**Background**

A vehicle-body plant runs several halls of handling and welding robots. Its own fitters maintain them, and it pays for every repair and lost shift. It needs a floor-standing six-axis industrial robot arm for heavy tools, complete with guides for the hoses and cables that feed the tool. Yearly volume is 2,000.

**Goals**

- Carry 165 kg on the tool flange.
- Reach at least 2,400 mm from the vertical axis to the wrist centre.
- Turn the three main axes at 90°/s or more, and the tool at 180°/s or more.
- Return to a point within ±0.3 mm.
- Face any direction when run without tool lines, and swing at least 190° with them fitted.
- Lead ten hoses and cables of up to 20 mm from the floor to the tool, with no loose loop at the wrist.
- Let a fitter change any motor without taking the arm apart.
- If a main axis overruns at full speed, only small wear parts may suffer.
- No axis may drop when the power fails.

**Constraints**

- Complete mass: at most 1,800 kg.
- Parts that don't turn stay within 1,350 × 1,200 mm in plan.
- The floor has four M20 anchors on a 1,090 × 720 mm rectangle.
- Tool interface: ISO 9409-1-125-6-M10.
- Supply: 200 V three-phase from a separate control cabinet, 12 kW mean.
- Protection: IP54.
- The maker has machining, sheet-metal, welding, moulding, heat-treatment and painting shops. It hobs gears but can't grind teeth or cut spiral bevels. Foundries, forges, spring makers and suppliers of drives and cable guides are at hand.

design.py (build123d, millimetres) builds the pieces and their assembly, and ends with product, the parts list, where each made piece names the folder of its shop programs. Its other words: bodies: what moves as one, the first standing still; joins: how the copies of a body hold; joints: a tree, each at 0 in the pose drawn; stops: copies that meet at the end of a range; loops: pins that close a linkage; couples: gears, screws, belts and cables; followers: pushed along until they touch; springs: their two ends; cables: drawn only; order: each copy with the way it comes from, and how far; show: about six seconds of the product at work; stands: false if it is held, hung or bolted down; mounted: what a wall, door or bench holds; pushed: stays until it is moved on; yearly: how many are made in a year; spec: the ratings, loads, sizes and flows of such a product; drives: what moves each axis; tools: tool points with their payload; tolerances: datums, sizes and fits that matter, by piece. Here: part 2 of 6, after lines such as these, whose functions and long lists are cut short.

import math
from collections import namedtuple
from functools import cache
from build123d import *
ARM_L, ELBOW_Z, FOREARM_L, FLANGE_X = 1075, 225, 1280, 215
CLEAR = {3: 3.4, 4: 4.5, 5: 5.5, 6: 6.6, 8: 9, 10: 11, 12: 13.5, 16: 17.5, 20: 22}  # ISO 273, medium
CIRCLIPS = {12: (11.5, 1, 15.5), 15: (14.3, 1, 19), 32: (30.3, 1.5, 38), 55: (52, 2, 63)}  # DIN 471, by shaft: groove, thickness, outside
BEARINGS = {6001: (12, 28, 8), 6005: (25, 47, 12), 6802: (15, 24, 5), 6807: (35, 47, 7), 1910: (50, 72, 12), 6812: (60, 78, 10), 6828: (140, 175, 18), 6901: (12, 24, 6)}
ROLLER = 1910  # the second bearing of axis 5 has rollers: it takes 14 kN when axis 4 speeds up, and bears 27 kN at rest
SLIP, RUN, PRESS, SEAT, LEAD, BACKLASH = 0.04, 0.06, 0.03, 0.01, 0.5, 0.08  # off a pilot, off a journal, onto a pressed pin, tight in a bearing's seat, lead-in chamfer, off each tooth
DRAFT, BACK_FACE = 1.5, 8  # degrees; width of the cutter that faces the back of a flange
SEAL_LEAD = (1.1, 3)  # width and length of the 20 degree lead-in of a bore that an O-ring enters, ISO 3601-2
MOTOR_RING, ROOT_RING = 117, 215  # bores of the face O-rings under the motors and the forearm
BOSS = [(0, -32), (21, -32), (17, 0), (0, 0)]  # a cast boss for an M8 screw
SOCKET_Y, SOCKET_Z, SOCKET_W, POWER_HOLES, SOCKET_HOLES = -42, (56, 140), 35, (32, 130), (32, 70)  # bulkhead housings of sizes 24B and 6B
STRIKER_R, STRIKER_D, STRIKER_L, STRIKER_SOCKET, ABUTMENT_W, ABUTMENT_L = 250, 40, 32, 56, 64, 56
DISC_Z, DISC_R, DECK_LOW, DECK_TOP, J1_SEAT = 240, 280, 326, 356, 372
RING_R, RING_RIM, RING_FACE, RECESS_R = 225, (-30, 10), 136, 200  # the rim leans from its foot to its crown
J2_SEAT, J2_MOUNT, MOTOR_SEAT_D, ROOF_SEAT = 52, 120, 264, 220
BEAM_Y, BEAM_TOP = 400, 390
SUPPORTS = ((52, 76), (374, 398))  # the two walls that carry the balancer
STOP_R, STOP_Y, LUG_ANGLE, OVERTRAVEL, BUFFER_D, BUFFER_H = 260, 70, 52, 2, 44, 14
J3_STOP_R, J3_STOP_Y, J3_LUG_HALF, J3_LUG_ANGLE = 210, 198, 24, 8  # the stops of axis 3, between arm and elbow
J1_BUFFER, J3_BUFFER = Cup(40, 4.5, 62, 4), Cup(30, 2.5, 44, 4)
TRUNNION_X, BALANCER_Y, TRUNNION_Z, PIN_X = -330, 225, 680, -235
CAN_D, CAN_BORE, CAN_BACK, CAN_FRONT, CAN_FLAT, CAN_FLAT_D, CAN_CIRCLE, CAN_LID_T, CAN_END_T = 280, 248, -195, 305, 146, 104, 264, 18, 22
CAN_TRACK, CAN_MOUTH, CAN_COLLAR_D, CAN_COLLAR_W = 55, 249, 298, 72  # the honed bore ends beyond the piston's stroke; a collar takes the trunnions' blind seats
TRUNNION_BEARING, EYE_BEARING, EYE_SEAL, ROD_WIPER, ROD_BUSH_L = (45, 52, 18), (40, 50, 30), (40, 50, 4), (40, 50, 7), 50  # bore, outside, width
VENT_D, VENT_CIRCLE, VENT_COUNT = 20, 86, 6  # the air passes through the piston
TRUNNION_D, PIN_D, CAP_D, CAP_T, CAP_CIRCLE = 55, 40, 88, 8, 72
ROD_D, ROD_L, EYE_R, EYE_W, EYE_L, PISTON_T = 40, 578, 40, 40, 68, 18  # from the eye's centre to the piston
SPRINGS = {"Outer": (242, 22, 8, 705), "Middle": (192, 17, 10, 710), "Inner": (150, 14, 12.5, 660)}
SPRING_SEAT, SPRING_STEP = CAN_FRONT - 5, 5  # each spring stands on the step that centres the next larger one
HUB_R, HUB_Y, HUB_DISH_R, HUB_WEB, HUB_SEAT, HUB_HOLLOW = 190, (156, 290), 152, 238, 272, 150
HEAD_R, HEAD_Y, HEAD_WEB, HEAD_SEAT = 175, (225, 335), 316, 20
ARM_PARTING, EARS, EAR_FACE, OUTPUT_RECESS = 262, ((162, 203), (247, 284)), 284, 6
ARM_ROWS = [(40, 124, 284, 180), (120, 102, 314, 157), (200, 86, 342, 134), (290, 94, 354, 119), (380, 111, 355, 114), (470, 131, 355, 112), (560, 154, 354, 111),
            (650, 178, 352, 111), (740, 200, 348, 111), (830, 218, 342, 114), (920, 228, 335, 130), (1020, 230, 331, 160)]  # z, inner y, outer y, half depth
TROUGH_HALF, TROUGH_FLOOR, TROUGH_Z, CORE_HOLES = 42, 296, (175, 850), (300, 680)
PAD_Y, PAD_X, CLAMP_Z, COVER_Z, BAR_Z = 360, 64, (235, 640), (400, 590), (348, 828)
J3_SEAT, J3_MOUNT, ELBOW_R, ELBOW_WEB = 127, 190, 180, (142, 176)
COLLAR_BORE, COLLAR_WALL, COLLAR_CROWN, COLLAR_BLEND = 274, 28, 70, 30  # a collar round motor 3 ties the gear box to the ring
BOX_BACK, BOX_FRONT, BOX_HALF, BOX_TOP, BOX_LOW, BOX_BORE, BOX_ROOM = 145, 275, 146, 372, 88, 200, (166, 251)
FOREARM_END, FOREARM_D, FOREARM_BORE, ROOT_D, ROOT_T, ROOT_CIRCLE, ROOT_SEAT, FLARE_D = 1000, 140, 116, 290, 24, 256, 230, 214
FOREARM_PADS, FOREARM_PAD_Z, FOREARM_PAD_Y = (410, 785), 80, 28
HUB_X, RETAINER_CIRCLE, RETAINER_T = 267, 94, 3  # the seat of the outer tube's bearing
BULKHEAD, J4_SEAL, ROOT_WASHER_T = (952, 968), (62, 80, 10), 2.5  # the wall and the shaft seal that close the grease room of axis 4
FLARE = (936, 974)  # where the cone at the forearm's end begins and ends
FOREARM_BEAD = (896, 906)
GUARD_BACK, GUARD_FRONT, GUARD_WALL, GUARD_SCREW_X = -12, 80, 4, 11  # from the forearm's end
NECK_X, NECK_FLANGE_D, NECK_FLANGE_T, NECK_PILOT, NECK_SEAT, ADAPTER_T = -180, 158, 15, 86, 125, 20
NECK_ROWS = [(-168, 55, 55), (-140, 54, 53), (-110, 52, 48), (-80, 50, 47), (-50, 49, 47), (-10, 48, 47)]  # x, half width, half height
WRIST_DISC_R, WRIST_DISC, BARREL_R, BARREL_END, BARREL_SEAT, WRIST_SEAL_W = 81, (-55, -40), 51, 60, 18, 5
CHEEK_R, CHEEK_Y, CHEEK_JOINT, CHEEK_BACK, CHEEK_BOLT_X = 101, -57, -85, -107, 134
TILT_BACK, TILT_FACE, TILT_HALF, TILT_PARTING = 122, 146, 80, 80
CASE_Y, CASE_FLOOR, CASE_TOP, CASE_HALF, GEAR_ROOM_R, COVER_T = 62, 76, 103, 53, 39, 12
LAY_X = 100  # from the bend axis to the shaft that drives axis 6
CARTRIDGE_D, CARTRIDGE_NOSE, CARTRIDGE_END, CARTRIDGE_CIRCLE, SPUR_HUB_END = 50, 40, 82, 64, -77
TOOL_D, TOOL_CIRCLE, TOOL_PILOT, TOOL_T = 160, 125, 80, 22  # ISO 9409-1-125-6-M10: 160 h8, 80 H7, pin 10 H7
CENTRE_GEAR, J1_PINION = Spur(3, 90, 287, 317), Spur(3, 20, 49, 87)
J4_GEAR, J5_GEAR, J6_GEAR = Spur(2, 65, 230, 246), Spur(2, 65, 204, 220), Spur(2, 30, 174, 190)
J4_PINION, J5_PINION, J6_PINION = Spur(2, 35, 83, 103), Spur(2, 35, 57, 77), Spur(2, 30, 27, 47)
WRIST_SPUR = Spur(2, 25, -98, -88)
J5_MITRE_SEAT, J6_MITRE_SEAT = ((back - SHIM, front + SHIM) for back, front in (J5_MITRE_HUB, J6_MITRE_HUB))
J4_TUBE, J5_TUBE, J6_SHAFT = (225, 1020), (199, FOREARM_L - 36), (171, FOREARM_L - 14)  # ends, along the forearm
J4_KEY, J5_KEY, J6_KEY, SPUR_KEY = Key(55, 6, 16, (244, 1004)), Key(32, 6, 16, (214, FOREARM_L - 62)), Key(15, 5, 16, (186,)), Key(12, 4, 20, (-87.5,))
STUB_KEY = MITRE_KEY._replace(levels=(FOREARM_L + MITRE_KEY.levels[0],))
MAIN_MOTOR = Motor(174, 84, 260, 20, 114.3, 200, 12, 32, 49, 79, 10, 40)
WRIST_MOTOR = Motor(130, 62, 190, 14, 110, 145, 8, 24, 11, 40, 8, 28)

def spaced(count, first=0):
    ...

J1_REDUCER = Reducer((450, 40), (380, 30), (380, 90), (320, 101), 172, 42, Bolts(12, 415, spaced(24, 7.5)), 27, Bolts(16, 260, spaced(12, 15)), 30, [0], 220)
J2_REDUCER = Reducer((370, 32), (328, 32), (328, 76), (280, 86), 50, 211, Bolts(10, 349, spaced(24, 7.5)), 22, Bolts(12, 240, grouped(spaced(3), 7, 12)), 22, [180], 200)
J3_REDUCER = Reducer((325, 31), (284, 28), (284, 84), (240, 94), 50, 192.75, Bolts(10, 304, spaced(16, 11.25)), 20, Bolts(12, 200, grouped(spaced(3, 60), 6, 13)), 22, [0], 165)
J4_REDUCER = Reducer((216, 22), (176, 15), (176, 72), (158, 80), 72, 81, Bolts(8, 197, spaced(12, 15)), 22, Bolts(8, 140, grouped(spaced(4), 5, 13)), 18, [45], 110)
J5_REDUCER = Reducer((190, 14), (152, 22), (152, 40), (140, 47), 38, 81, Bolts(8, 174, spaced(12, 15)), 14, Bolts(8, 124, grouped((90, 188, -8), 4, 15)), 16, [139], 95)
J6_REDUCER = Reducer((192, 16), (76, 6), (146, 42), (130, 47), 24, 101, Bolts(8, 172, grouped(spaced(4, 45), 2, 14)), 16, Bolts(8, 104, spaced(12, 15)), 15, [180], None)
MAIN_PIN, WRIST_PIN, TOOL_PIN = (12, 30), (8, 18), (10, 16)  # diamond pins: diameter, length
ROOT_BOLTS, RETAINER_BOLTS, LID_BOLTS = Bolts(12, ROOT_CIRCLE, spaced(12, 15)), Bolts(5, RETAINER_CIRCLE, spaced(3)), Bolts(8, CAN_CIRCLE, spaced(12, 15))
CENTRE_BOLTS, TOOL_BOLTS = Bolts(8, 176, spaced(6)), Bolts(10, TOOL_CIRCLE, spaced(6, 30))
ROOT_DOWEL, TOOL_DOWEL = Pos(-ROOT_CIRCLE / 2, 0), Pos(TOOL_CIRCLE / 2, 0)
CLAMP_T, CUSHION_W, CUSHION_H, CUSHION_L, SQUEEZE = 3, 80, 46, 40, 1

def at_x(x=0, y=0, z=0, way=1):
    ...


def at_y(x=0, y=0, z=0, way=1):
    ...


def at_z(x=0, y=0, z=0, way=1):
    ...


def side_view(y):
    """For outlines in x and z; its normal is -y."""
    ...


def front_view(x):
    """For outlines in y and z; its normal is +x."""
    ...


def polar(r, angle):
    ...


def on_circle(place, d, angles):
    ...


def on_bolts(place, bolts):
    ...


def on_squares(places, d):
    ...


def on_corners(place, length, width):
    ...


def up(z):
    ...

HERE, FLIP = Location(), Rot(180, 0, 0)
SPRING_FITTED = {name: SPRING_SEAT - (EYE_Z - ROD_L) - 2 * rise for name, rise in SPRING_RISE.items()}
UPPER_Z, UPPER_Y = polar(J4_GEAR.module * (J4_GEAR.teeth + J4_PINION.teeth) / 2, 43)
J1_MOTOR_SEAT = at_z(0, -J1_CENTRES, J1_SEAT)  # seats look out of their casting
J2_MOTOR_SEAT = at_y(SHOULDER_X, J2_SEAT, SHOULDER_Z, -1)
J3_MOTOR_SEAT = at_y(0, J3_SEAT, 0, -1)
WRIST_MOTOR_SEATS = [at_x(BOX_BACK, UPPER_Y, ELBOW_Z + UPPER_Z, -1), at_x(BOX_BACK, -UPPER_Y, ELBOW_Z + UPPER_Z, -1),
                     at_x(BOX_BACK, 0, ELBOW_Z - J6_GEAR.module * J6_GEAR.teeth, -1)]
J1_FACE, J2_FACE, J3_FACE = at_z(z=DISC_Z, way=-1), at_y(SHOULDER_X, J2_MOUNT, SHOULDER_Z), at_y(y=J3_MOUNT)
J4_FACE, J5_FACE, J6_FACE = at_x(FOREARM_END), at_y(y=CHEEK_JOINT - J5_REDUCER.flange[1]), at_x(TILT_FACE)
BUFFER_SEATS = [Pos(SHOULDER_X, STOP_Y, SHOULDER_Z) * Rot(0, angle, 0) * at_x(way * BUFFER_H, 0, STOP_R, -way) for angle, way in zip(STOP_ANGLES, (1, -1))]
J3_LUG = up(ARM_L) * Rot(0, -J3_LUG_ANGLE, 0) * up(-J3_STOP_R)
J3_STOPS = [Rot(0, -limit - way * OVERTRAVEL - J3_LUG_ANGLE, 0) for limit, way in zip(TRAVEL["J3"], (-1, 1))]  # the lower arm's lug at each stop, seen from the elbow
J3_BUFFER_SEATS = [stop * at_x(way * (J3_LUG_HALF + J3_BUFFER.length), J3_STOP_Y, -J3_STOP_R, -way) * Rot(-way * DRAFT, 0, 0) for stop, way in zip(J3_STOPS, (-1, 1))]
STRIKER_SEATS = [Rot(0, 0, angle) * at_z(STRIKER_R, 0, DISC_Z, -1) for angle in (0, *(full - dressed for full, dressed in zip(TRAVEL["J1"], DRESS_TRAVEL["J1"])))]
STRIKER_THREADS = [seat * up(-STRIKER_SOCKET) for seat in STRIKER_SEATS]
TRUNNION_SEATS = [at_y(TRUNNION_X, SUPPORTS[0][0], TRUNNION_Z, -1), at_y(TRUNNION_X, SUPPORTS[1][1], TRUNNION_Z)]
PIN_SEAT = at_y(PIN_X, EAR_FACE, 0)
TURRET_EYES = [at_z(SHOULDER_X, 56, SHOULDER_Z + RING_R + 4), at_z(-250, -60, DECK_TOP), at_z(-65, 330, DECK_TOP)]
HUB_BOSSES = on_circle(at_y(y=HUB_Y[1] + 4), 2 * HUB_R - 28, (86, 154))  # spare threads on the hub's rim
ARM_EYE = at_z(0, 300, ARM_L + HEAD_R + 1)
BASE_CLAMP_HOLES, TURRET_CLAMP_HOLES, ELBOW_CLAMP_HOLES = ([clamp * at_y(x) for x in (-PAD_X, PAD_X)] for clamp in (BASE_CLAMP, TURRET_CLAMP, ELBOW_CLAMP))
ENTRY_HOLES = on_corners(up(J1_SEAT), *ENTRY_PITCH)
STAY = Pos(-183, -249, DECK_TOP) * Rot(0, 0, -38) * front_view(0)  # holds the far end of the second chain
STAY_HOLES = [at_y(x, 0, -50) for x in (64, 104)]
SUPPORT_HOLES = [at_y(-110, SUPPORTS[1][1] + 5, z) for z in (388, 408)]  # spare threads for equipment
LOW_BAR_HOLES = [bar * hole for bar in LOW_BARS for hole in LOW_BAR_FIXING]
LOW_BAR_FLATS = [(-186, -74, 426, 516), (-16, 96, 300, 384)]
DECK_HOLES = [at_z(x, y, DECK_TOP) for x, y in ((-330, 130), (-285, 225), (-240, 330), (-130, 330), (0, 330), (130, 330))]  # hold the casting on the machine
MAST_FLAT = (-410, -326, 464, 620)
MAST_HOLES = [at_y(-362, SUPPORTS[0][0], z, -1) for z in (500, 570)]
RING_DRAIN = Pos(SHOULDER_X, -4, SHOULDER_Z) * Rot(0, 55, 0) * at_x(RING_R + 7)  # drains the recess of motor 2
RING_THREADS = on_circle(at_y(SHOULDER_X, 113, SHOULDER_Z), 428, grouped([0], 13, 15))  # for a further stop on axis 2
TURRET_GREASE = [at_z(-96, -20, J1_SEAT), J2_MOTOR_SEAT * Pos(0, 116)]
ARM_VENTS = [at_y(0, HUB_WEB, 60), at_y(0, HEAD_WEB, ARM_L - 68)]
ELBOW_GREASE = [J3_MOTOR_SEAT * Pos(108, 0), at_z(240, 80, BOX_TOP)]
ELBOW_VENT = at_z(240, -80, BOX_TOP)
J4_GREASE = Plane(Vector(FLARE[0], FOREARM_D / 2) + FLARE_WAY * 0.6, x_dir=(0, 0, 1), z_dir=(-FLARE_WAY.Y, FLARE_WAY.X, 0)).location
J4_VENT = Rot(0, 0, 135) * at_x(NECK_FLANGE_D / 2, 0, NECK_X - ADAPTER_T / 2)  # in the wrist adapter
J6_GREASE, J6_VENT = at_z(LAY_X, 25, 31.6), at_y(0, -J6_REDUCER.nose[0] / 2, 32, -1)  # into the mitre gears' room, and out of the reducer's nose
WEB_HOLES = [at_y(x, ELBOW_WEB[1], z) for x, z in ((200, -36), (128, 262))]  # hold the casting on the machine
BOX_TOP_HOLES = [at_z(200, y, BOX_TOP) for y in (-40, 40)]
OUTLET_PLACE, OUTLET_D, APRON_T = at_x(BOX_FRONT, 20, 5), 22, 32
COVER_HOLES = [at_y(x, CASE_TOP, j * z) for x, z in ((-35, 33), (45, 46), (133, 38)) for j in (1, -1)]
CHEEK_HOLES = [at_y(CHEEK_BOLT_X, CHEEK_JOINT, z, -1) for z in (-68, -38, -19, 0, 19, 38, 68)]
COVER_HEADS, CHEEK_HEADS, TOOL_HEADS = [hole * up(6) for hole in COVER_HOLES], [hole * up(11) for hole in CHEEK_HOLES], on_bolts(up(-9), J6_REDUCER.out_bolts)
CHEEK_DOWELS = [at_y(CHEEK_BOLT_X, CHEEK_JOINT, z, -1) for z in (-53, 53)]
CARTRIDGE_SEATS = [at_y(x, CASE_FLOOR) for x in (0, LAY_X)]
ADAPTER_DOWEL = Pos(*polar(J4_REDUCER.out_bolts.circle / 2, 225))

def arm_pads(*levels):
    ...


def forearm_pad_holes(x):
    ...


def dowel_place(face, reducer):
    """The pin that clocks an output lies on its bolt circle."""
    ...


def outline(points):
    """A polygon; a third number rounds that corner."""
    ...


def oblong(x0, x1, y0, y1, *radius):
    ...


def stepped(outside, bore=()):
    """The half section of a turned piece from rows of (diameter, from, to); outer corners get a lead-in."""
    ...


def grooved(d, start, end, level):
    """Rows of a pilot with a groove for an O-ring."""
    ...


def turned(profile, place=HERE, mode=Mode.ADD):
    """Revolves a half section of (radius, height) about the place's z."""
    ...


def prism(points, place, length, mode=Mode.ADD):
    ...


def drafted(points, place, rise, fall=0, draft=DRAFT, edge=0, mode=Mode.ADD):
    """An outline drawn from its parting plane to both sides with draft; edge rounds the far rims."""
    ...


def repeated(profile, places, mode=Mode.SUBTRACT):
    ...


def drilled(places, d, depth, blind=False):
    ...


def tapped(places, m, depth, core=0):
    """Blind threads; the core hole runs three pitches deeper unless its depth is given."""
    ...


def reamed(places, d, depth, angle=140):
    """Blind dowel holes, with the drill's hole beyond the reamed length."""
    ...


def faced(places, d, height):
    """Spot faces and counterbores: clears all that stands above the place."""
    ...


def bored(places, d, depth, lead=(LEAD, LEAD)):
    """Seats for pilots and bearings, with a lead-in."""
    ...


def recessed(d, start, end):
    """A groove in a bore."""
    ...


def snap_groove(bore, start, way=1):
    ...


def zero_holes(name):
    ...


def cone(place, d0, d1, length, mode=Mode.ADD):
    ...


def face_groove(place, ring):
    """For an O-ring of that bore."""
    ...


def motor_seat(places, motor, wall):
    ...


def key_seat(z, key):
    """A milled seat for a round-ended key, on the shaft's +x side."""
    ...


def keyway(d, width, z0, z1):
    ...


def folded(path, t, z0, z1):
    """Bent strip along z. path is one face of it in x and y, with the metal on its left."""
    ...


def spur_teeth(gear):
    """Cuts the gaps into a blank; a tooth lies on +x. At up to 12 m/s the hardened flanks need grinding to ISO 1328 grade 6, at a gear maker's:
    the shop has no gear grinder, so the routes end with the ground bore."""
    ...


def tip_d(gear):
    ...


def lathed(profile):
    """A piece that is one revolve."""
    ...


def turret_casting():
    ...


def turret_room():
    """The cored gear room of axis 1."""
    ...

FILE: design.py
def make_turret():
    roof = at_z(z=DECK_LOW, way=-1)
    with BuildPart() as turret:
        add(turret_casting())
        add(turret_room(), mode=Mode.SUBTRACT)
        bored([J1_FACE], J1_REDUCER.pilot[0], J1_REDUCER.pilot[1] + 2, SEAL_LEAD)
        tapped(on_bolts(J1_FACE, J1_REDUCER.case_bolts), 12, 22)
        faced([roof], ROOF_SEAT, 5)
        bored([roof], BEARINGS[6828][1], BEARINGS[6828][2] + 0.5)
        faced([roof * up(-20)], 164, 3)
        bored([roof * up(-20)], 130, 13)  # lip seal 110 x 130 x 12
        motor_seat([J1_MOTOR_SEAT], MAIN_MOTOR, 23)
        faced([J2_MOTOR_SEAT], MOTOR_SEAT_D, 8)
        faced([J2_FACE], J2_REDUCER.flange[0] + 4, 20)
        bored([J2_FACE], J2_REDUCER.pilot[0], J2_REDUCER.pilot[1] + 2, SEAL_LEAD)
        drilled([J2_MOTOR_SEAT], MAIN_MOTOR.pilot, 36)  # bored through from the reducer's side, in line with its pilot
        motor_seat([J2_MOTOR_SEAT], MAIN_MOTOR, 23)
        tapped(on_bolts(J2_FACE, J2_REDUCER.case_bolts), 10, 21)
        tapped(BUFFER_SEATS, 10, 18)
        faced(TRUNNION_SEATS, CAP_D + 4, 8)
        bored(TRUNNION_SEATS, TRUNNION_D, 34)
        tapped(on_squares(TRUNNION_SEATS, CAP_CIRCLE), 6, 14, core=32)
        for flat in LOW_BAR_FLATS:
            prism(oblong(*flat, 10), side_view(BEAM_Y + 8), 8, Mode.SUBTRACT)
        prism(oblong(*MAST_FLAT, 10), side_view(SUPPORTS[0][0]), 8, Mode.SUBTRACT)
        tapped(TURRET_CLAMP_HOLES + LOW_BAR_HOLES, 8, 16)
        tapped(MAST_HOLES, 8, 16, core=32)
        drilled(DECK_HOLES, CLEAR[10], DECK_TOP - DECK_LOW)
        tapped(TURRET_GREASE[:1], 6, 12, core=52)
        tapped(TURRET_GREASE[1:], 6, 12, core=37)
        tapped(ENTRY_HOLES, 6, 12)
        tapped(RING_THREADS, 8, 18)
        drilled([RING_DRAIN], CLEAR[12], 32)
        tapped([STAY * hole for hole in STAY_HOLES] + SUPPORT_HOLES, 8, 16)
        drilled(TURRET_EYES, 16, DECK_TOP - DECK_LOW)  # M16
        bored(STRIKER_SEATS, STRIKER_D, STRIKER_SOCKET)
        tapped(STRIKER_THREADS, 10, 18)
        zero_holes("Turret")
    return turret.part


CENTRE_PILOT, CENTRE_SEAT = 200, 291  # where the centre gear is bolted to the reducer's input
CENTRE_GEAR_PROFILE = stepped([(tip_d(CENTRE_GEAR), CENTRE_GEAR.start, CENTRE_GEAR.end), (150, CENTRE_GEAR.end, DECK_LOW), (140 + SEAT, DECK_LOW, DECK_LOW + 17)],
                              [(CENTRE_PILOT, CENTRE_GEAR.start, CENTRE_SEAT), (122, CENTRE_SEAT, DECK_LOW + 17)])
CENTRE_HEADS = on_bolts(up(CENTRE_GEAR.end), CENTRE_BOLTS)


def make_centre_gear():
    with BuildPart() as gear:
        turned(CENTRE_GEAR_PROFILE)
        spur_teeth(CENTRE_GEAR)
        drilled(CENTRE_HEADS, CLEAR[8], CENTRE_GEAR.end - CENTRE_SEAT)
    return gear.part


def pinion_profile(gear, motor):
    """A socket for the motor's shaft, the teeth, and a hole for the draw screw."""
    hub = [(motor.shaft + 18, motor.shoulder, gear.start)] if gear.start > motor.shoulder else []
    return stepped(hub + [(tip_d(gear), gear.start, gear.end)], [(motor.shaft, motor.shoulder, motor.tip + 2), (CLEAR[8], motor.tip + 2, gear.end)])


def keyway_relief(motor):
    """The slotting tool runs out into this groove at the bottom of the socket."""
    return motor.shaft + 9, motor.tip - 3, motor.tip + 2


def pinion(gear, motor):
    with BuildPart() as piece:
        turned(pinion_profile(gear, motor))
        recessed(*keyway_relief(motor))
        spur_teeth(gear)
        keyway(motor.shaft, motor.key, motor.shoulder, motor.tip)
    return piece.part


def make_j1_pinion():
    return pinion(J1_PINION, MAIN_MOTOR)


# ================================================================ balancer
COLLAR_FOOT = (CAN_COLLAR_W + CAN_COLLAR_D - CAN_D) / 2
CAN_PROFILE = stepped([(CAN_D, CAN_BACK, -COLLAR_FOOT), (CAN_COLLAR_D, -CAN_COLLAR_W / 2, CAN_COLLAR_W / 2), (CAN_D, COLLAR_FOOT, CAN_FRONT)],
                      [(CAN_BORE, CAN_BACK, CAN_TRACK), (CAN_MOUTH, CAN_TRACK + 1.5, CAN_FRONT)])
CAN_FLATS = [at_x(way * CAN_FLAT, way=way) for way in (-1, 1)]
CAN_END_PROFILE = [(0, -CAN_END_T), (CAN_D / 2, -CAN_END_T, 18), (CAN_D / 2, 0), (CAN_BORE / 2 - 0.3, 0), (CAN_BORE / 2 - 0.3, 3), (CAN_BORE / 2 - 1.3, 4), (116, 4), (110, -4), (0, -4)]
JACK_SEAT = at_z(z=-CAN_END_T, way=-1)  # a long screw here pushes the rod out, so that the eye pin goes in and out unloaded; it also blocks the rod while motor 2 is changed
SPIGOTS = [outside - 2 * wire - 2 for outside, wire, *_ in SPRINGS.values()]
WIPER_SEAT = CAN_LID_T - ROD_WIPER[2]
CAN_LID_PROFILE = stepped([(80, -42, -27), (SPIGOTS[2], -27, -3 * SPRING_STEP), (SPIGOTS[1], -3 * SPRING_STEP, -2 * SPRING_STEP), (SPIGOTS[0], -2 * SPRING_STEP, -SPRING_STEP),
                           (CAN_MOUTH - 0.4, -SPRING_STEP, 0), (CAN_D, 0, CAN_LID_T)], [(ROD_D + 4, -42, WIPER_SEAT), (ROD_WIPER[1], WIPER_SEAT, CAN_LID_T)])
ROD_PROFILE = stepped([(20, -23, 2), (16.4, 2, 7), (20, 7, PISTON_T), (ROD_D - RUN, PISTON_T, ROD_L - EYE_L), (16.4, ROD_L - EYE_L, ROD_L - EYE_L + 5), (20, ROD_L - EYE_L + 5, ROD_L - EYE_L + 26)])
PISTON_BAND, NUT_SEAT = (CAN_BORE - 5, -14, -4), -2  # the groove of the band on which the piston slides, and the floor of its nut's recess
PISTON_PROFILE = stepped([(CAN_BORE - 2, -PISTON_T, PISTON_BAND[1]), PISTON_BAND, (CAN_BORE - 2, PISTON_BAND[2], 0),
                          (SPIGOTS[0], 0, SPRING_STEP), (SPIGOTS[1], SPRING_STEP, 2 * SPRING_STEP), (SPIGOTS[2], 2 * SPRING_STEP, PISTON_T)], [(44, -PISTON_T, NUT_SEAT), (20.2, NUT_SEAT, PISTON_T)])
TRUNNION_REACH = BALANCER_Y - SUPPORTS[0][0] - CAN_FLAT - 0.3
TRUNNION_L = TRUNNION_REACH + TRUNNION_BEARING[2] - 1
# The needles run on the hardened and ground pins, and are greased through them
TRUNNION_PROFILE = stepped([(TRUNNION_BEARING[0] - SEAT, -TRUNNION_L, -TRUNNION_REACH), (TRUNNION_D - SLIP, -TRUNNION_REACH, 0), (CAP_D, 0, CAP_T)])
EYE_PIN_PROFILE = stepped([(PIN_D - SEAT, EARS[0][0] + 4 - EAR_FACE, 0), (CAP_D, 0, CAP_T)])
PIN_GREASE, EYE_PIN_PORT = up(CAP_T), at_y(0, -PIN_D / 2, BALANCER_Y - EAR_FACE, -1)  # the port lies on the pin's unloaded side
PISTON_VENTS = on_circle(up(PISTON_T), VENT_CIRCLE, spaced(VENT_COUNT))


def make_balancer_can():
    with BuildPart() as can:
        turned(CAN_PROFILE)
        tapped(on_bolts(up(CAN_FRONT), LID_BOLTS), 8, 15)
        faced(CAN_FLATS, CAN_FLAT_D, 5)
        bored(CAN_FLATS, *TRUNNION_BEARING[1:])
    return can.part


def make_balancer_end():
    with BuildPart() as end:
        turned(CAN_END_PROFILE)
        drilled([JACK_SEAT], 12, CAN_END_T)  # M12
    return end.part


def make_balancer_lid():
    with BuildPart() as lid:
        turned(CAN_LID_PROFILE)
        drilled(on_bolts(up(CAN_LID_T), LID_BOLTS), CLEAR[8], CAN_LID_T)
    return lid.part


def make_balancer_rod():
    return lathed(ROD_PROFILE)


def make_balancer_piston():
    with BuildPart() as piston:
        turned(PISTON_PROFILE)
        drilled(PISTON_VENTS, VENT_D, 2 * PISTON_T)
    return piston.part


def make_rod_eye():
    with BuildPart() as eye:
        with BuildSketch():
            Circle(EYE_R)
            Rectangle(EYE_L, 44, align=(Align.MAX, Align.CENTER))
            fillet(vertices().group_by(Axis.X)[1], 14)
        extrude(amount=EYE_W / 2, both=True)
        bored([up(EYE_W / 2)], EYE_BEARING[1], EYE_W)
        tapped([at_x(-EYE_L, way=-1)], 20, 30)
    return eye.part


def coil_spring(name):
    """The spring maker grinds the ends, peens and presets the bar, and winds the middle spring left-handed; the route has no steps for these."""
    outer, wire, *_ = SPRINGS[name]
    return lathed(oblong(outer / 2 - wire, outer / 2, 0, SPRING_FITTED[name]))


def make_outer_spring():
    return coil_spring("Outer")


def make_middle_spring():
    return coil_spring("Middle")


def make_inner_spring():
    return coil_spring("Inner")


def capped_pin(profile, grease_way):
    with BuildPart() as pin:
        turned(profile)
        drilled(on_squares([up(CAP_T)], CAP_CIRCLE), CLEAR[6], CAP_T)
        tapped([PIN_GREASE], 6, 8, core=CAP_T + grease_way)
    return pin.part


def make_trunnion_pin():
    return capped_pin(TRUNNION_PROFILE, TRUNNION_L)


def make_eye_pin():
    with BuildPart() as pin:
        add(capped_pin(EYE_PIN_PROFILE, EAR_FACE - BALANCER_Y + 2))
        drilled([EYE_PIN_PORT], 3, PIN_D / 2)
    return pin.part


# ================================================================ lower arm
def arm_section(z, inner, outer, half, radius):
    """Widest at the parting, with draft toward both sides."""
    slope = math.tan(math.radians(2))
    near, far = half - (ARM_PARTING - inner) * slope, half - (outer - ARM_PARTING) * slope
    return up(z) * outline([(near, inner, radius), (half, ARM_PARTING), (far, outer, radius), (-far, outer, radius), (-half, ARM_PARTING), (-near, inner, radius)])


def trough(wall, mode):
    points = oblong(-TROUGH_HALF - wall - 4, TROUGH_HALF + wall + 4, TROUGH_Z[0] - wall, TROUGH_Z[1] + wall, 30 + wall)
    drafted(points, side_view(380), 380 - TROUGH_FLOOR + wall, draft=4, edge=8 + wall, mode=mode)


GATE_FLAT = oblong(-HUB_R - 24, 2.5 - HUB_R, -52, 52, 12)  # where the gate is milled off the hub


@cache
def arm_casting():
    with BuildPart() as casting:
        loft([arm_section(*row, 18) for row in ARM_ROWS])
        for way in (1, -1):  # stop lugs, which fade into the beam
            lug = Rot(0, way * LUG_ANGLE, 0)
            rows = ((44, 236, 282, 36), (136, 228, 282, 40), (236, 196, 200, 60)) if way > 0 else ((44, 236, 282, 36), (100, 228, 282, 40), (160, 196, 200, 60))
            loft([lug * side_view(y) * outline([(0, r0), (0, r1), (-way * back, r1 + 4), (-way * (back + 46), r0)]) for y, r0, r1, back in rows], ruled=True)
        cone(at_y(y=HUB_Y[0] + 3, way=-1), 2 * RING_R + 12, 2 * RING_R + 20, 120, Mode.SUBTRACT)  # room for the turret's ring
        turned([(0, HUB_Y[0]), (HUB_R - 2, HUB_Y[0], 4), (HUB_R + 1, ARM_PARTING), (HUB_R, HUB_Y[1], 10), (0, HUB_Y[1])], at_y())
        turned([(0, HEAD_Y[0]), (HEAD_R, HEAD_Y[0], 4), (HEAD_R + 1, ARM_PARTING), (HEAD_R - 1, HEAD_Y[1], 12), (0, HEAD_Y[1])], at_y(z=ARM_L))
        ear = [(-105, 148), (PIN_X - 90, 0, 50), (-105, -148)]
        drafted(ear, side_view(ARM_PARTING), ARM_PARTING - EARS[1][0], EARS[1][1] + 3 - ARM_PARTING, edge=3)
        drafted(ear, side_view(EARS[0][1]), EARS[0][1] - EARS[0][0], edge=3)
        repeated(BOSS, arm_pads(*CLAMP_Z, *COVER_Z, *BAR_Z), Mode.ADD)
        lug = ((234, J3_LUG_HALF + 16), (J3_STOP_Y + 17, J3_LUG_HALF), (J3_STOP_Y - 16, J3_LUG_HALF - 0.8))  # stop lug of axis 3, on a spreading foot
        loft([J3_LUG * side_view(y) * outline(oblong(-half, half, -half, half, 5)) for y, half in lug], ruled=True)
        trough(0, Mode.SUBTRACT)
        # dished hub, ribbed head, and the rooms for the reducers' noses
        turned([(0, HUB_WEB + 3), (HUB_DISH_R - 6, HUB_WEB + 3, 5), (HUB_DISH_R + 6, 350), (0, 350)], at_y(), Mode.SUBTRACT)
        repeated(BOSS, HUB_BOSSES, Mode.ADD)
        for angle in spaced(3, 60):
            pocket = [(44, -46, 10), polar(156, -53) + (20,), polar(160, -18) + (110,), polar(160, 18) + (110,), polar(156, 53) + (20,), (44, 46, 10), (54, 0, 60)]
            drafted(pocket, at_y(0, HEAD_Y[1] + 4, ARM_L, -1) * Rot(0, 0, angle), HEAD_Y[1] + 1 - HEAD_WEB, draft=5, edge=4, mode=Mode.SUBTRACT)
        turned([(0, -10), (28, -10, 4), (34, 1), (0, 1)], at_y(0, HEAD_Y[1], ARM_L), Mode.SUBTRACT)
        for z, mount, reducer in ((0, J2_MOUNT, J2_REDUCER), (ARM_L, J3_MOUNT, J3_REDUCER)):
            r, floor = reducer.nose[0] / 2, mount + reducer.out[1] - OUTPUT_RECESS
            turned([(0, floor - 60), (r + 6, floor - 60), (r + 4, floor, 3), (HUB_HOLLOW / 2, floor), (HUB_HOLLOW / 2 - 3, floor + 18, 6), (0, floor + 18)], at_y(z=z), Mode.SUBTRACT)
    return casting.part


@cache
def arm_room():
    """The cored inside of the beam, with two openings in the trough."""
    wall = 14
    with BuildPart() as room:
        loft([arm_section(z, inner + wall, outer - wall, half - wall, 10) for z, inner, outer, half in ARM_ROWS[1:]])
        turned([(0, 60), (RING_R + wall + 12, 60), (RING_R + wall + 8, HUB_Y[0] + wall + 6, 12), (HUB_R - 6, HUB_Y[0] + wall + 6, 8), (HUB_R - 6, 360), (0, 360)], at_y(), Mode.SUBTRACT)
        cone(at_y(0, 200, ARM_L), 2 * HEAD_R - 30, 2 * HEAD_R + 14, 160, Mode.SUBTRACT)
        trough(wall, Mode.SUBTRACT)
        cone(J3_LUG * at_y(y=220), 130, 84, 30, Mode.SUBTRACT)  # the wall is thicker behind the stop lug
        for z in CORE_HOLES:
            drafted(oblong(-27, 27, z - 50, z + 50, 24), side_view(TROUGH_FLOOR - wall - 4), 0, 60)
    return room.part


def make_lower_arm():
    with BuildPart() as arm:
        add(arm_casting())
        add(arm_room(), mode=Mode.SUBTRACT)
        for z, web, mount, reducer in ((0, HUB_WEB, J2_MOUNT, J2_REDUCER), (ARM_L, HEAD_WEB, J3_MOUNT, J3_REDUCER)):
            seat = mount + reducer.out[1]
            bored([at_y(0, seat - OUTPUT_RECESS, z, -1)], reducer.out[0], OUTPUT_RECESS)
            drilled(on_bolts(at_y(0, web, z), reducer.out_bolts), CLEAR[12], web - seat)
            reamed(dowel_place(at_y(0, seat, z, -1), reducer), 12, 14)
        prism(GATE_FLAT, at_y(y=HUB_Y[1]), ARM_PARTING - 2 - HUB_Y[1], Mode.SUBTRACT)
        faced([at_y(y=HUB_WEB)], HUB_SEAT, 5)
        faced(on_bolts(at_y(0, HEAD_WEB, ARM_L), J3_REDUCER.out_bolts) + ARM_VENTS[1:], HEAD_SEAT, 8)
        tapped(ARM_VENTS, 6, 12, core=26)
        faced([PIN_SEAT], CAP_D + 4, 8)
        bored([PIN_SEAT], PIN_D, EAR_FACE - EARS[0][0])
        tapped(on_squares([PIN_SEAT], CAP_CIRCLE), 6, 14)
        tapped(arm_pads(*CLAMP_Z, *COVER_Z, *BAR_Z), 8, 16, core=34)
        tapped(HUB_BOSSES, 8, 16)
        tapped([ARM_EYE], 16, 28)
        zero_holes("Lower arm")
    return arm.part


ARM_COVER_T, CLAMP_HALF, CLAMP_L = 2, PAD_X + 14, CUSHION_L + 8
HARNESS_CLAMP_PATH = [(-CLAMP_HALF, 0), (-CUSHION_W / 2, 0), (-CUSHION_W / 2, CUSHION_H), (CUSHION_W / 2, CUSHION_H), (CUSHION_W / 2, 0), (CLAMP_HALF, 0)]


def make_arm_cover():
    with BuildPart() as cover:
        with BuildSketch():
            RectangleRounded(COVER_Z[1] - COVER_Z[0] + 30, 2 * PAD_X + 30, 8)
            with GridLocations(COVER_Z[1] - COVER_Z[0], 2 * PAD_X, 2, 2):
                Circle(CLEAR[8] / 2, mode=Mode.SUBTRACT)
        extrude(amount=ARM_COVER_T)
    return cover.part

def make_harness_clamp():
    with BuildPart() as clamp:
        folded(HARNESS_CLAMP_PATH, CLAMP_T, -CLAMP_L / 2, CLAMP_L / 2)
        drilled([at_y(x, CLAMP_T) for x in (-PAD_X, PAD_X)], CLEAR[8], CLAMP_T)
    return clamp.part


def make_clamp_plate():
    """The clamp squeezes its cushion against this."""
    with BuildPart() as plate:
        with BuildSketch():
            RectangleRounded(CLAMP_L, 2 * CLAMP_HALF, 3)
            with GridLocations(0, 2 * PAD_X, 1, 2):
                Circle(CLEAR[8] / 2, mode=Mode.SUBTRACT)
        extrude(amount=CLAMP_T)
    return plate.part


# ================================================================ elbow and forearm
def elbow_collar():
    """It rises from the back of the ring and sweeps into the gear box and the apron, so that they carry the forearm's sideways moment as one deep section."""
    foot = side_view(ELBOW_WEB[0] + 2)
    with BuildPart() as collar:
        plan = [(-110, -136), (10, -188, 170), (BOX_FRONT - 14, -66), (BOX_FRONT - 14, 170), (-66, 170, 150), (-110, 136)]
        drafted(plan, foot, 150, draft=2)
        cone(foot, COLLAR_BORE, COLLAR_BORE + 16, 150, Mode.SUBTRACT)
        wall = COLLAR_BORE / 2 + COLLAR_WALL
        for pocket in ([(120, -110, 12), (BOX_FRONT - 18, -44, 20), (BOX_FRONT - 18, BOX_LOW + 8, 12), (wall, BOX_LOW - 6, COLLAR_BLEND), (wall, -50, 40)],
                       [(76, 146, 12), (BOX_BACK + 4, 96, 12), (BOX_BACK + 4, 146, 12)]):  # they leave a round wall and two ribs
            drafted(pocket, foot * up(160), 0, 159, draft=0, edge=8, mode=Mode.SUBTRACT)
        heel = [(-112, -20), (-112, ELBOW_WEB[0])]
        prism(heel + [(BOX_BACK - 16, COLLAR_CROWN + 16, COLLAR_BLEND), (BOX_BACK + 70, COLLAR_CROWN - 70, COLLAR_BLEND), (BOX_FRONT, COLLAR_CROWN - 70), (BOX_FRONT, -20)], up(-200), 400, Mode.SUBTRACT)
    return collar.part


@cache
def elbow_casting():
    with BuildPart() as casting:
        box = [(-BOX_HALF, BOX_TOP - 3, 16), (-BOX_HALF, 190, 60), (-84, BOX_LOW, 24), (BOX_HALF + 4, BOX_LOW, 8), (BOX_HALF + 4, BOX_TOP - 3, 16)]
        prism(box, front_view(BOX_BACK), BOX_FRONT - BOX_BACK - 6)
        fillet(casting.edges().group_by(Axis.X)[-1], 6)
        cone(at_x(BOX_FRONT - 20, 0, ELBOW_Z), ROOT_D + 4, ROOT_D, 20)
        drafted(oblong(170, 256, -100, 100, 12), up(BOX_TOP - 8), 8, draft=10)  # pad for equipment
        drafted(oblong(-116, 160, -72, 120, 18), front_view(BOX_FRONT - 18), 14, 14, edge=5)  # apron in front of the motor
        drafted(oblong(-30, 30, -50, 50, 8), OUTLET_PLACE * up(-6), 6, draft=10)
        web = [(20, -174), (BOX_FRONT - 8, -70, 20), (BOX_FRONT - 8, 270, 30), (BOX_BACK + 4, 290, 30), (50, 246, 40), (6, 170), (-84, 140)]
        drafted(web, side_view(sum(ELBOW_WEB) / 2), 17, 17, edge=5)
        turned([(0, J3_SEAT), (128, J3_SEAT), (131, J3_SEAT + 2.5, 3), (142, J3_SEAT + 2.5, 4), (150, 138, 4), (ELBOW_R, 138, 10), (ELBOW_R + 1, sum(ELBOW_WEB) / 2), (ELBOW_R, J3_MOUNT), (0, J3_MOUNT)], at_y())
        repeated(BOSS, ELBOW_CLAMP_HOLES, Mode.ADD)
        add(elbow_collar())
        for stop, way in zip(J3_STOPS, (-1, 1)):  # lugs for the stop buffers, which grow out of the ring and fade into the web
            face, foot, top = J3_LUG_HALF + J3_BUFFER.length, ELBOW_WEB[1] - 0.5, J3_STOP_Y + 17
            low, high = (face + (y - J3_STOP_Y) * math.tan(math.radians(DRAFT)) for y in (foot + 0.7, top))
            ramp = [(face - 7, foot - 3), (face - 7, foot), (low, foot + 0.7, 5), (high, top, 1.5), (face + 39, top, 3), (face + 45, foot + 1, 8), (face + 60, foot), (face + 60, foot - 3)]
            drafted([(way * x, *rest) for x, *rest in ramp[::way]], stop * up(-J3_STOP_R - 20), 56, draft=0)
    return casting.part


@cache
def elbow_room():
    """The cored room of the wrist motors' gears."""
    with BuildPart() as room:
        prism([(-116, 346, 40), (-128, 200, 50), (-60, 112, 30), (60, 112, 30), (128, 200, 50), (116, 346, 40)], front_view(BOX_ROOM[0]), BOX_ROOM[1] - BOX_ROOM[0])
        fillet(room.edges().filter_by(Axis.X, reverse=True), 5)
        drafted(oblong(40, ELBOW_WEB[0] + 4, 110, 266, 20), front_view(BOX_ROOM[0] + 40), 28, 38, edge=5)
        cone(at_x(BOX_ROOM[1] - 10, 0, ELBOW_Z), BOX_BORE - 7, BOX_BORE - 9, 50)
        cone(at_x(BOX_ROOM[1] - 2, UPPER_Y, ELBOW_Z + UPPER_Z), 26, 22, 11)  # room for a draw screw's head
        for seat in WRIST_MOTOR_SEATS:
            cone(seat * up(-30), 82, 80, 45)
    return room.part


def make_elbow_housing():
    root = at_x(BOX_FRONT, 0, ELBOW_Z)
    with BuildPart() as housing:
        add(elbow_casting())
        add(elbow_room(), mode=Mode.SUBTRACT)
        bored([J3_FACE], J3_REDUCER.pilot[0], J3_REDUCER.pilot[1] + 1, SEAL_LEAD)
        tapped(on_bolts(J3_FACE, J3_REDUCER.case_bolts), 10, 23)
        drilled([J3_MOTOR_SEAT], MAIN_MOTOR.pilot, 36)  # bored through from the reducer's side, in line with its pilot
        motor_seat([J3_MOTOR_SEAT], MAIN_MOTOR, 23)
        motor_seat(WRIST_MOTOR_SEATS, WRIST_MOTOR, 13)
        bored([root], BOX_BORE, BOX_FRONT - BOX_ROOM[1] + 1)
        face_groove(root, ROOT_RING)
        tapped(on_bolts(root, ROOT_BOLTS), 12, 28)
        reamed([root * ROOT_DOWEL], 12, 14)
        tapped(BOX_TOP_HOLES, 10, 18)
        drilled(WEB_HOLES, CLEAR[8], ELBOW_WEB[1] - ELBOW_WEB[0])
        tapped(ELBOW_CLAMP_HOLES, 8, 16)
        tapped(ELBOW_GREASE + [ELBOW_VENT], 6, 12, core=37)
        tapped(on_corners(OUTLET_PLACE, *SOCKET_HOLES), 4, 10)
        drilled([OUTLET_PLACE], OUTLET_D, 40)
        tapped(J3_BUFFER_SEATS, 8, 18)
        zero_holes("Elbow housing")
    return housing.part


@cache
def forearm_casting():
    r, root = FOREARM_D / 2, BOX_FRONT + ROOT_T
    with BuildPart() as casting:
        turned([(0, BOX_FRONT), (ROOT_D / 2, BOX_FRONT), (ROOT_D / 2, root + 1, 3), (108, root + 7, 14), (r + 6, 350, 40), (r + 6, 372, 4), (r, 380, 6),
                (r, FOREARM_BEAD[0] - 6, 4), (r + 4, FOREARM_BEAD[0], 3), (r + 4, FOREARM_BEAD[1], 3), (r, FOREARM_BEAD[1] + 6, 4),
                (r, FLARE[0], 50), (FLARE_D / 2, FLARE[1], 6), (FLARE_D / 2, FOREARM_END), (0, FOREARM_END)], at_x())
        for x in FOREARM_PADS:
            drafted(oblong(x - 28, x + 28, -58, 58, 22), up(30), FOREARM_PAD_Z - 30, draft=5)
    return casting.part


@cache
def forearm_room():
    r = FOREARM_BORE / 2
    with BuildPart() as room:
        turned([(0, HUB_X - 10), (35.5, HUB_X - 10), (35.5, 296), (76, 298, 8), (r, 345, 30), (r, BULKHEAD[0], 10), (35.5, BULKHEAD[0]),
                (35.5, BULKHEAD[1]), (75, BULKHEAD[1]), (84, 980), (84, FOREARM_END + 10), (0, FOREARM_END + 10)], at_x())
    return room.part


def make_forearm():
    hub, root = at_x(HUB_X, way=-1), at_x(BOX_FRONT + ROOT_T)
    with BuildPart() as forearm:
        add(forearm_casting())
        turned(stepped([(BOX_BORE - SLIP, HUB_X, BOX_FRONT + 1)]), at_x())
        add(forearm_room(), mode=Mode.SUBTRACT)
        bored([hub], *BEARINGS[6812][1:])
        tapped(on_bolts(hub, RETAINER_BOLTS), 5, 11)
        turned(oblong(ROOT_SEAT / 2, ROOT_D, 0, BACK_FACE), root, Mode.SUBTRACT)
        drilled(on_bolts(root, ROOT_BOLTS), CLEAR[12], ROOT_T)
        reamed([at_x(BOX_FRONT, way=-1) * ROOT_DOWEL], 12, 14)
        bored([J4_FACE], J4_REDUCER.pilot[0], J4_REDUCER.pilot[1] + 2, SEAL_LEAD)
        bored([at_x(BULKHEAD[1])], *J4_SEAL[1:])
        tapped([J4_GREASE], 6, 12, core=22)
        zero_holes("Forearm")
        tapped(on_bolts(J4_FACE, J4_REDUCER.case_bolts), 8, 20)
        tapped([hole for x in FOREARM_PADS for hole in forearm_pad_holes(x)], 10, 17)
    return forearm.part


def make_bearing_retainer():
    with BuildPart() as retainer:
        with BuildSketch():
            Circle(RETAINER_CIRCLE / 2 + 8)
            Circle(37, mode=Mode.SUBTRACT)
            with PolarLocations(RETAINER_CIRCLE / 2, 3):
                Circle(CLEAR[5] / 2, mode=Mode.SUBTRACT)
        extrude(amount=RETAINER_T)
    return retainer.part


def clip_seat(d, end, hub, shoulder, over=0):
    """Rows of a shaft's end: the seat of a hub that reaches from a shoulder to a circlip."""
    groove, t, _ = CIRCLIPS[d]
    way = math.copysign(1, end - shoulder)
    levels = [shoulder, hub, hub + way * (t + 0.1), end]
    rows = [(size, *sorted(ends)) for size, ends in zip((d + over, groove, d + over), zip(levels, levels[1:]))]
    return rows if way > 0 else rows[::-1]


J4_HUB_END, J5_HUB_END = 256, J4_TUBE[0]
GROWTH = 1  # the warm forearm grows more than its shafts: they are located at the mitre gears, and their rear bearings slide in seats with this spare depth
J4_TUBE_PROFILE = stepped(clip_seat(55, J4_TUBE[0], J4_GEAR.start, J4_HUB_END)
                          + [(60 + SEAT, J4_HUB_END, HUB_X + 10), (64, HUB_X + 10, BULKHEAD[0]), (J4_SEAL[0], BULKHEAD[0], 980), (J4_SEAL[0] - 3, 986), (55, 986, J4_TUBE[1])],
                          [(47, J4_TUBE[0], J4_TUBE[0] + 7 + GROWTH), (44, J4_TUBE[0] + 7 + GROWTH, J4_TUBE[1])])
J5_SEAT, J5_BORE, MITRE_SPACER_L = FOREARM_L + J5_MITRE_SEAT[0], 21, 1
J6_PAIR_END = FOREARM_L + J6_MITRE_SEAT[0] - MITRE_SPACER_L  # two bearings carry the inner shaft's mitre gear
J6_SEAT = J6_PAIR_END - 2 * BEARINGS[6901][2]
J5_TUBE_PROFILE = stepped(clip_seat(32, J5_TUBE[0], J5_GEAR.start, J5_HUB_END) + [(35 + SEAT, J5_HUB_END, J5_HUB_END + 7), (38, J5_HUB_END + 7, J5_SEAT - 7), (35 + SEAT, J5_SEAT - 7, J5_SEAT)]
                          + clip_seat(32, J5_TUBE[1], FOREARM_L + J5_MITRE_SEAT[1], J5_SEAT),
                          [(24, J5_TUBE[0], J5_TUBE[0] + 5 + GROWTH), (J5_BORE, J5_TUBE[0] + 5 + GROWTH, J6_SEAT - 1.5), (J5_BORE + 1, J6_SEAT), (24, J6_SEAT, J5_TUBE[1])])
J5_TUBE_GROOVE = snap_groove(24, J6_PAIR_END)
# The inner shaft is two lengths, pressed and pinned together round a bush. That lifts its whirling speed to 7,500 rpm; it runs at up to 3,540
J6_SEAM, J6_SPIGOT, STEADY_D, STEADY_L = 710, 30, 14, 18
SEAM_PIN = at_x(z=J6_SEAM - J6_SPIGOT / 2)
J6_SHAFT_PROFILE = stepped(clip_seat(15, J6_SHAFT[0], J6_GEAR.start, J5_TUBE[0] + 5, SEAT) + [(18, J5_TUBE[0] + 5, J6_SEAM)])
J6_STUB_PROFILE = stepped([(12 + PRESS, J6_SEAM - J6_SPIGOT, J6_SEAM), (STEADY_D - SLIP, J6_SEAM, J6_SEAM + STEADY_L + 1), (18, J6_SEAM + STEADY_L + 1, J6_SEAT - 3), (15, J6_SEAT - 3, J6_SEAT)]
                          + clip_seat(12, J6_SHAFT[1], FOREARM_L + J6_MITRE_SEAT[1], J6_SEAT, SEAT))
STEADY_RING, STEADY_GROOVES = (18, 1.8), (4.5, STEADY_L - 4.5)  # two O-rings centre the bush in the drawn bore of the middle tube, and keep it from turning there
STEADY_LEVELS = [0, *[z + side for z in STEADY_GROOVES for side in (-1.2, 1.2)], STEADY_L]
STEADY_PROFILE = stepped([(STEADY_RING[0] if k % 2 else J5_BORE - 0.4, *ends) for k, ends in enumerate(zip(STEADY_LEVELS, STEADY_LEVELS[1:]))], [(STEADY_D, 0, STEADY_L)])


def wheel_profile(gear, bore, *hub):
    return stepped([(tip_d(gear), gear.start, gear.end), *hub], [(bore, gear.start, hub[-1][2])])


J4_GEAR_PROFILE = wheel_profile(J4_GEAR, J4_KEY.shaft, (72, J4_GEAR.end, J4_HUB_END))
J5_GEAR_PROFILE = wheel_profile(J5_GEAR, J5_KEY.shaft, (41, J5_GEAR.end, J5_HUB_END))
J6_GEAR_PROFILE = wheel_profile(J6_GEAR, J6_KEY.shaft, (28, J6_GEAR.end, J5_TUBE[0] - 2), (19, J5_TUBE[0] - 2, J5_TUBE[0]))
WRIST_SPUR_PROFILE = wheel_profile(WRIST_SPUR, SPUR_KEY.shaft, (20, WRIST_SPUR.end, SPUR_HUB_END))


def keyed_wheel(profile, gear, key):
    with BuildPart() as wheel:
        turned(profile)
        spur_teeth(gear)
        keyway(key.shaft, key.width, gear.start, max(z for _, z in profile))
    return wheel.part


def keyed_shaft(profile, key):
    with BuildPart() as shaft:
        turned(profile)
        for z in key.levels:
            key_seat(z, key)
    return shaft.part


def make_j4_tube():
    return keyed_shaft(J4_TUBE_PROFILE, J4_KEY)


def make_j5_tube():
    with BuildPart() as tube:
        add(keyed_shaft(J5_TUBE_PROFILE, J5_KEY))
        recessed(*J5_TUBE_GROOVE)
    return tube.part


def make_j6_shaft():
    with BuildPart() as shaft:
        add(keyed_shaft(J6_SHAFT_PROFILE, J6_KEY))
        reamed([up(J6_SEAM)], 12, J6_SPIGOT + 1)
        drilled([SEAM_PIN * up(9)], 4, 18)
    return shaft.part


def make_j6_stub():
    with BuildPart() as stub:
        add(keyed_shaft(J6_STUB_PROFILE, STUB_KEY))
        drilled([SEAM_PIN * up(9)], 4, 18)
    return stub.part


def make_steady_bush():
    return lathed(STEADY_PROFILE)


def make_j4_gear():
    return keyed_wheel(J4_GEAR_PROFILE, J4_GEAR, J4_KEY)


def make_j5_gear():
    return keyed_wheel(J5_GEAR_PROFILE, J5_GEAR, J5_KEY)


def make_j6_gear():
    return keyed_wheel(J6_GEAR_PROFILE, J6_GEAR, J6_KEY)


def make_j4_pinion():
    return pinion(J4_PINION, WRIST_MOTOR)


def make_j5_pinion():
    return pinion(J5_PINION, WRIST_MOTOR)


def make_j6_pinion():
    return pinion(J6_PINION, WRIST_MOTOR)


GUARD_BORE = J4_REDUCER.flange[0] / 2 + 0.45
GUARD_PROFILE = [(GUARD_BORE, GUARD_BACK), (GUARD_BORE + GUARD_WALL, GUARD_BACK), (GUARD_BORE + GUARD_WALL - 1, GUARD_FRONT, 5), (NECK_FLANGE_D / 2 + 2, GUARD_FRONT),
                 (NECK_FLANGE_D / 2 + 2.2, GUARD_FRONT - GUARD_WALL), (GUARD_BORE - 1, GUARD_FRONT - GUARD_WALL, 1.5)]
GUARD_SCREWS = [Rot(0, 0, angle) * at_x(GUARD_BORE + 3.8, 0, GUARD_SCREW_X) for angle in spaced(3, 60)]


def make_guard_ring():
    with BuildPart() as guard:
        turned(GUARD_PROFILE)
        drilled(GUARD_SCREWS, CLEAR[5], 6)
    return guard.part


# ================================================================ wrist
ADAPTER_BACK, ADAPTER_SPIGOT, ADAPTER_RING_X = NECK_X - ADAPTER_T, 96, NECK_X + 6
ADAPTER_END, ADAPTER_GROOVE = J5_MITRE_SEAT[0] + 4, snap_groove(47, J5_MITRE_SEAT[0])
ADAPTER_PROFILE = stepped([(ADAPTER_SPIGOT - SLIP, ADAPTER_BACK - 4, ADAPTER_BACK), (NECK_FLANGE_D, ADAPTER_BACK, NECK_X), *grooved(NECK_PILOT, NECK_X, NECK_X + 12, ADAPTER_RING_X), (58, NECK_X + 12, ADAPTER_END)],
                          [(44, ADAPTER_BACK - 4, J5_MITRE_SEAT[0] - 7), (47, J5_MITRE_SEAT[0] - 7, ADAPTER_END)])
ADAPTER_DOWELS = [*[place * FLIP for place in dowel_place(up(ADAPTER_BACK), J4_REDUCER)], up(NECK_X) * ADAPTER_DOWEL]
NECK_DOWEL, DISC_DOWEL = at_x(NECK_X) * ADAPTER_DOWEL * FLIP, dowel_place(J5_FACE * up(J5_REDUCER.out[1]), J5_REDUCER)[0] * FLIP
ADAPTER_PIN, FLANGE_DOWEL = at_x(NECK_X - 10) * ADAPTER_DOWEL, dowel_place(up(-TOOL_T), J6_REDUCER)[0] * FLIP


def make_wrist_adapter():
    with BuildPart() as adapter:
        turned(ADAPTER_PROFILE)
        recessed(*ADAPTER_GROOVE)
        drilled(on_bolts(up(NECK_X), J4_REDUCER.out_bolts), CLEAR[8], ADAPTER_T)
        reamed(ADAPTER_DOWELS, WRIST_PIN[0], 10)
        tapped([J4_VENT], 6, 12, core=60)
    return adapter.part


@cache
def wrist_casting():
    flange = NECK_X + NECK_FLANGE_T
    with BuildPart() as casting:
        for x, half_y, half_z in NECK_ROWS:
            with BuildSketch(Plane.YZ.offset(x)):
                Ellipse(half_y, half_z - 0.5)
        loft()
        turned([(0, NECK_X), (NECK_FLANGE_D / 2, NECK_X), (NECK_FLANGE_D / 2, flange + 1, 1.5), (NECK_SEAT / 2 - 5, flange + 6, 5), (52, flange + 26), (0, flange + 26)], at_x())
        turned([(0, WRIST_DISC[0]), (WRIST_DISC_R, WRIST_DISC[0]), (WRIST_DISC_R, WRIST_DISC[1] + 1, 4), (BARREL_R + 1, WRIST_DISC[1] + 6, 2), (BARREL_R, 40, 30), (45, BARREL_END), (0, BARREL_END)], at_y())
    return casting.part


@cache
def wrist_room():
    """The cored room of the mitre gears."""
    with BuildPart() as room:
        turned([(0, NECK_X - 10), (41, NECK_X - 10), (40, -24), (30, -10), (0, -10)], at_x())
        turned([(0, WRIST_DISC[0] - 10), (42, WRIST_DISC[0] - 10), (41, 27), (32, 36), (32, BARREL_END + 10), (0, BARREL_END + 10)], at_y())
    return room.part


def make_wrist_housing():
    neck_bolts = on_bolts(at_x(NECK_X + NECK_FLANGE_T), J4_REDUCER.out_bolts)
    disc_bolts = on_bolts(at_y(y=WRIST_DISC[1]), J5_REDUCER.out_bolts)
    with BuildPart() as housing:
        add(wrist_casting())
        add(wrist_room(), mode=Mode.SUBTRACT)
        bored([at_x(NECK_X, way=-1)], NECK_PILOT, 14, SEAL_LEAD)
        bored([at_y(y=WRIST_DISC[0], way=-1)], J5_REDUCER.out[0], 3)
        bored([at_y(y=BARREL_END)], BEARINGS[ROLLER][1], BARREL_SEAT)
        turned(oblong(NECK_SEAT / 2, NECK_FLANGE_D, 0, BACK_FACE), at_x(NECK_X + NECK_FLANGE_T), Mode.SUBTRACT)
        faced(disc_bolts, 14, 8)
        drilled(neck_bolts + disc_bolts, CLEAR[8], NECK_FLANGE_T)
        reamed([NECK_DOWEL, DISC_DOWEL], WRIST_PIN[0], 9)
        zero_holes("Wrist housing")
    return housing.part


def case_outline(end):
    return [(-CASE_HALF, -30, 18), (-25, -CASE_HALF, 18), (end, -CASE_HALF, 14), (end, CASE_HALF, 14), (-25, CASE_HALF, 18), (-CASE_HALF, 30, 18)]


def gear_room(y, depth):
    with BuildSketch(mode=Mode.PRIVATE) as room:
        with Locations((LAY_X / 2, 0)):
            SlotCenterToCenter(LAY_X, 2 * GEAR_ROOM_R)
    extrude(side_view(y) * room.sketch, depth, dir=(0, -1, 0), mode=Mode.SUBTRACT)


@cache
def tilt_casting():
    parting = side_view(TILT_PARTING)
    with BuildPart() as casting:
        drafted(case_outline(TILT_FACE + 4), parting, TILT_PARTING - CASE_Y, CASE_TOP - TILT_PARTING)
        drafted(oblong(TILT_BACK - 3, TILT_FACE + 6, -TILT_HALF - 3, TILT_HALF + 3, 8), parting, TILT_PARTING - CHEEK_JOINT, 4, draft=1)
        drafted([(84, -50), (TILT_BACK + 2, -TILT_HALF), (TILT_BACK + 2, TILT_HALF), (84, 50)], parting, 17, 3)
        turned([(0, -31), (30, -31, 8), (32.5, CASE_Y + 2), (0, CASE_Y + 2)], at_y(LAY_X))
        drafted(oblong(LAY_X, TILT_BACK + 6, -29, 29), parting, TILT_PARTING + 22)
    return casting.part


def make_tilt_housing():
    with BuildPart() as housing:
        add(tilt_casting())
        prism(oblong(-110, 110, -90, 90), front_view(TILT_FACE), 10, Mode.SUBTRACT)
        gear_room(CASE_TOP, CASE_TOP - CASE_FLOOR)
        bored(CARTRIDGE_SEATS, CARTRIDGE_D, CASE_FLOOR - CARTRIDGE_NOSE + 1)
        drilled(CARTRIDGE_SEATS[1:], 48, CASE_FLOOR + 24)
        bored([J6_FACE], J6_REDUCER.pilot[0], J6_REDUCER.pilot[1] + 1)
        drilled([J6_FACE], 46, TILT_FACE - LAY_X)
        drilled([at_y(LAY_X / 2, CASE_FLOOR)], 12, CASE_FLOOR - CASE_Y)
        tapped(on_squares(CARTRIDGE_SEATS, CARTRIDGE_CIRCLE), 5, 8)
        tapped(COVER_HOLES, 5, 12)
        tapped(on_bolts(J6_FACE, J6_REDUCER.case_bolts), 8, 16)
        tapped(CHEEK_HOLES, 10, 17)
        reamed(CHEEK_DOWELS, 8, 9)
        drilled([J6_GREASE], 6, 9)  # M6
        zero_holes("Tilt housing")
    return housing.part


COVER_PLUG, COVER_FACE = at_y(-22, CASE_TOP + COVER_T - 4), side_view(CASE_TOP) * Pos(LAY_X / 2, 0)
COVER_JACK = at_y(140, CASE_TOP + COVER_T, -25)  # a screw here lifts the cover off its seal
COVER_RING_D, COVER_CORD, COVER_GROOVE_W, COVER_GROOVE_DEPTH = 2 * GEAR_ROOM_R + 4, 1.5, 2, 1.15


@cache
def cover_casting():
    with BuildPart() as casting:
        drafted(case_outline(TILT_FACE + 4), side_view(CASE_TOP), 0, COVER_T, draft=6, edge=4)
        drafted(oblong(35, 55, -36, 36, 4), side_view(CASE_TOP + COVER_T), 1.5, draft=20, mode=Mode.SUBTRACT)  # field for the axis mark
    return casting.part


def make_gear_cover():
    with BuildPart() as cover:
        add(cover_casting())
        with BuildSketch(Plane(COVER_FACE)):
            SlotCenterToCenter(LAY_X, COVER_RING_D + COVER_GROOVE_W)
            SlotCenterToCenter(LAY_X, COVER_RING_D - COVER_GROOVE_W, mode=Mode.SUBTRACT)
        extrude(amount=-COVER_GROOVE_DEPTH, mode=Mode.SUBTRACT)
        faced(COVER_HEADS, 10, COVER_T)
        drilled(COVER_HEADS, CLEAR[5], COVER_T)
        faced([COVER_PLUG], 12, 5)
        drilled([COVER_PLUG], 6, COVER_T)  # M6 grease plug
        drilled([COVER_JACK], 6, COVER_T)  # M6
    return cover.part
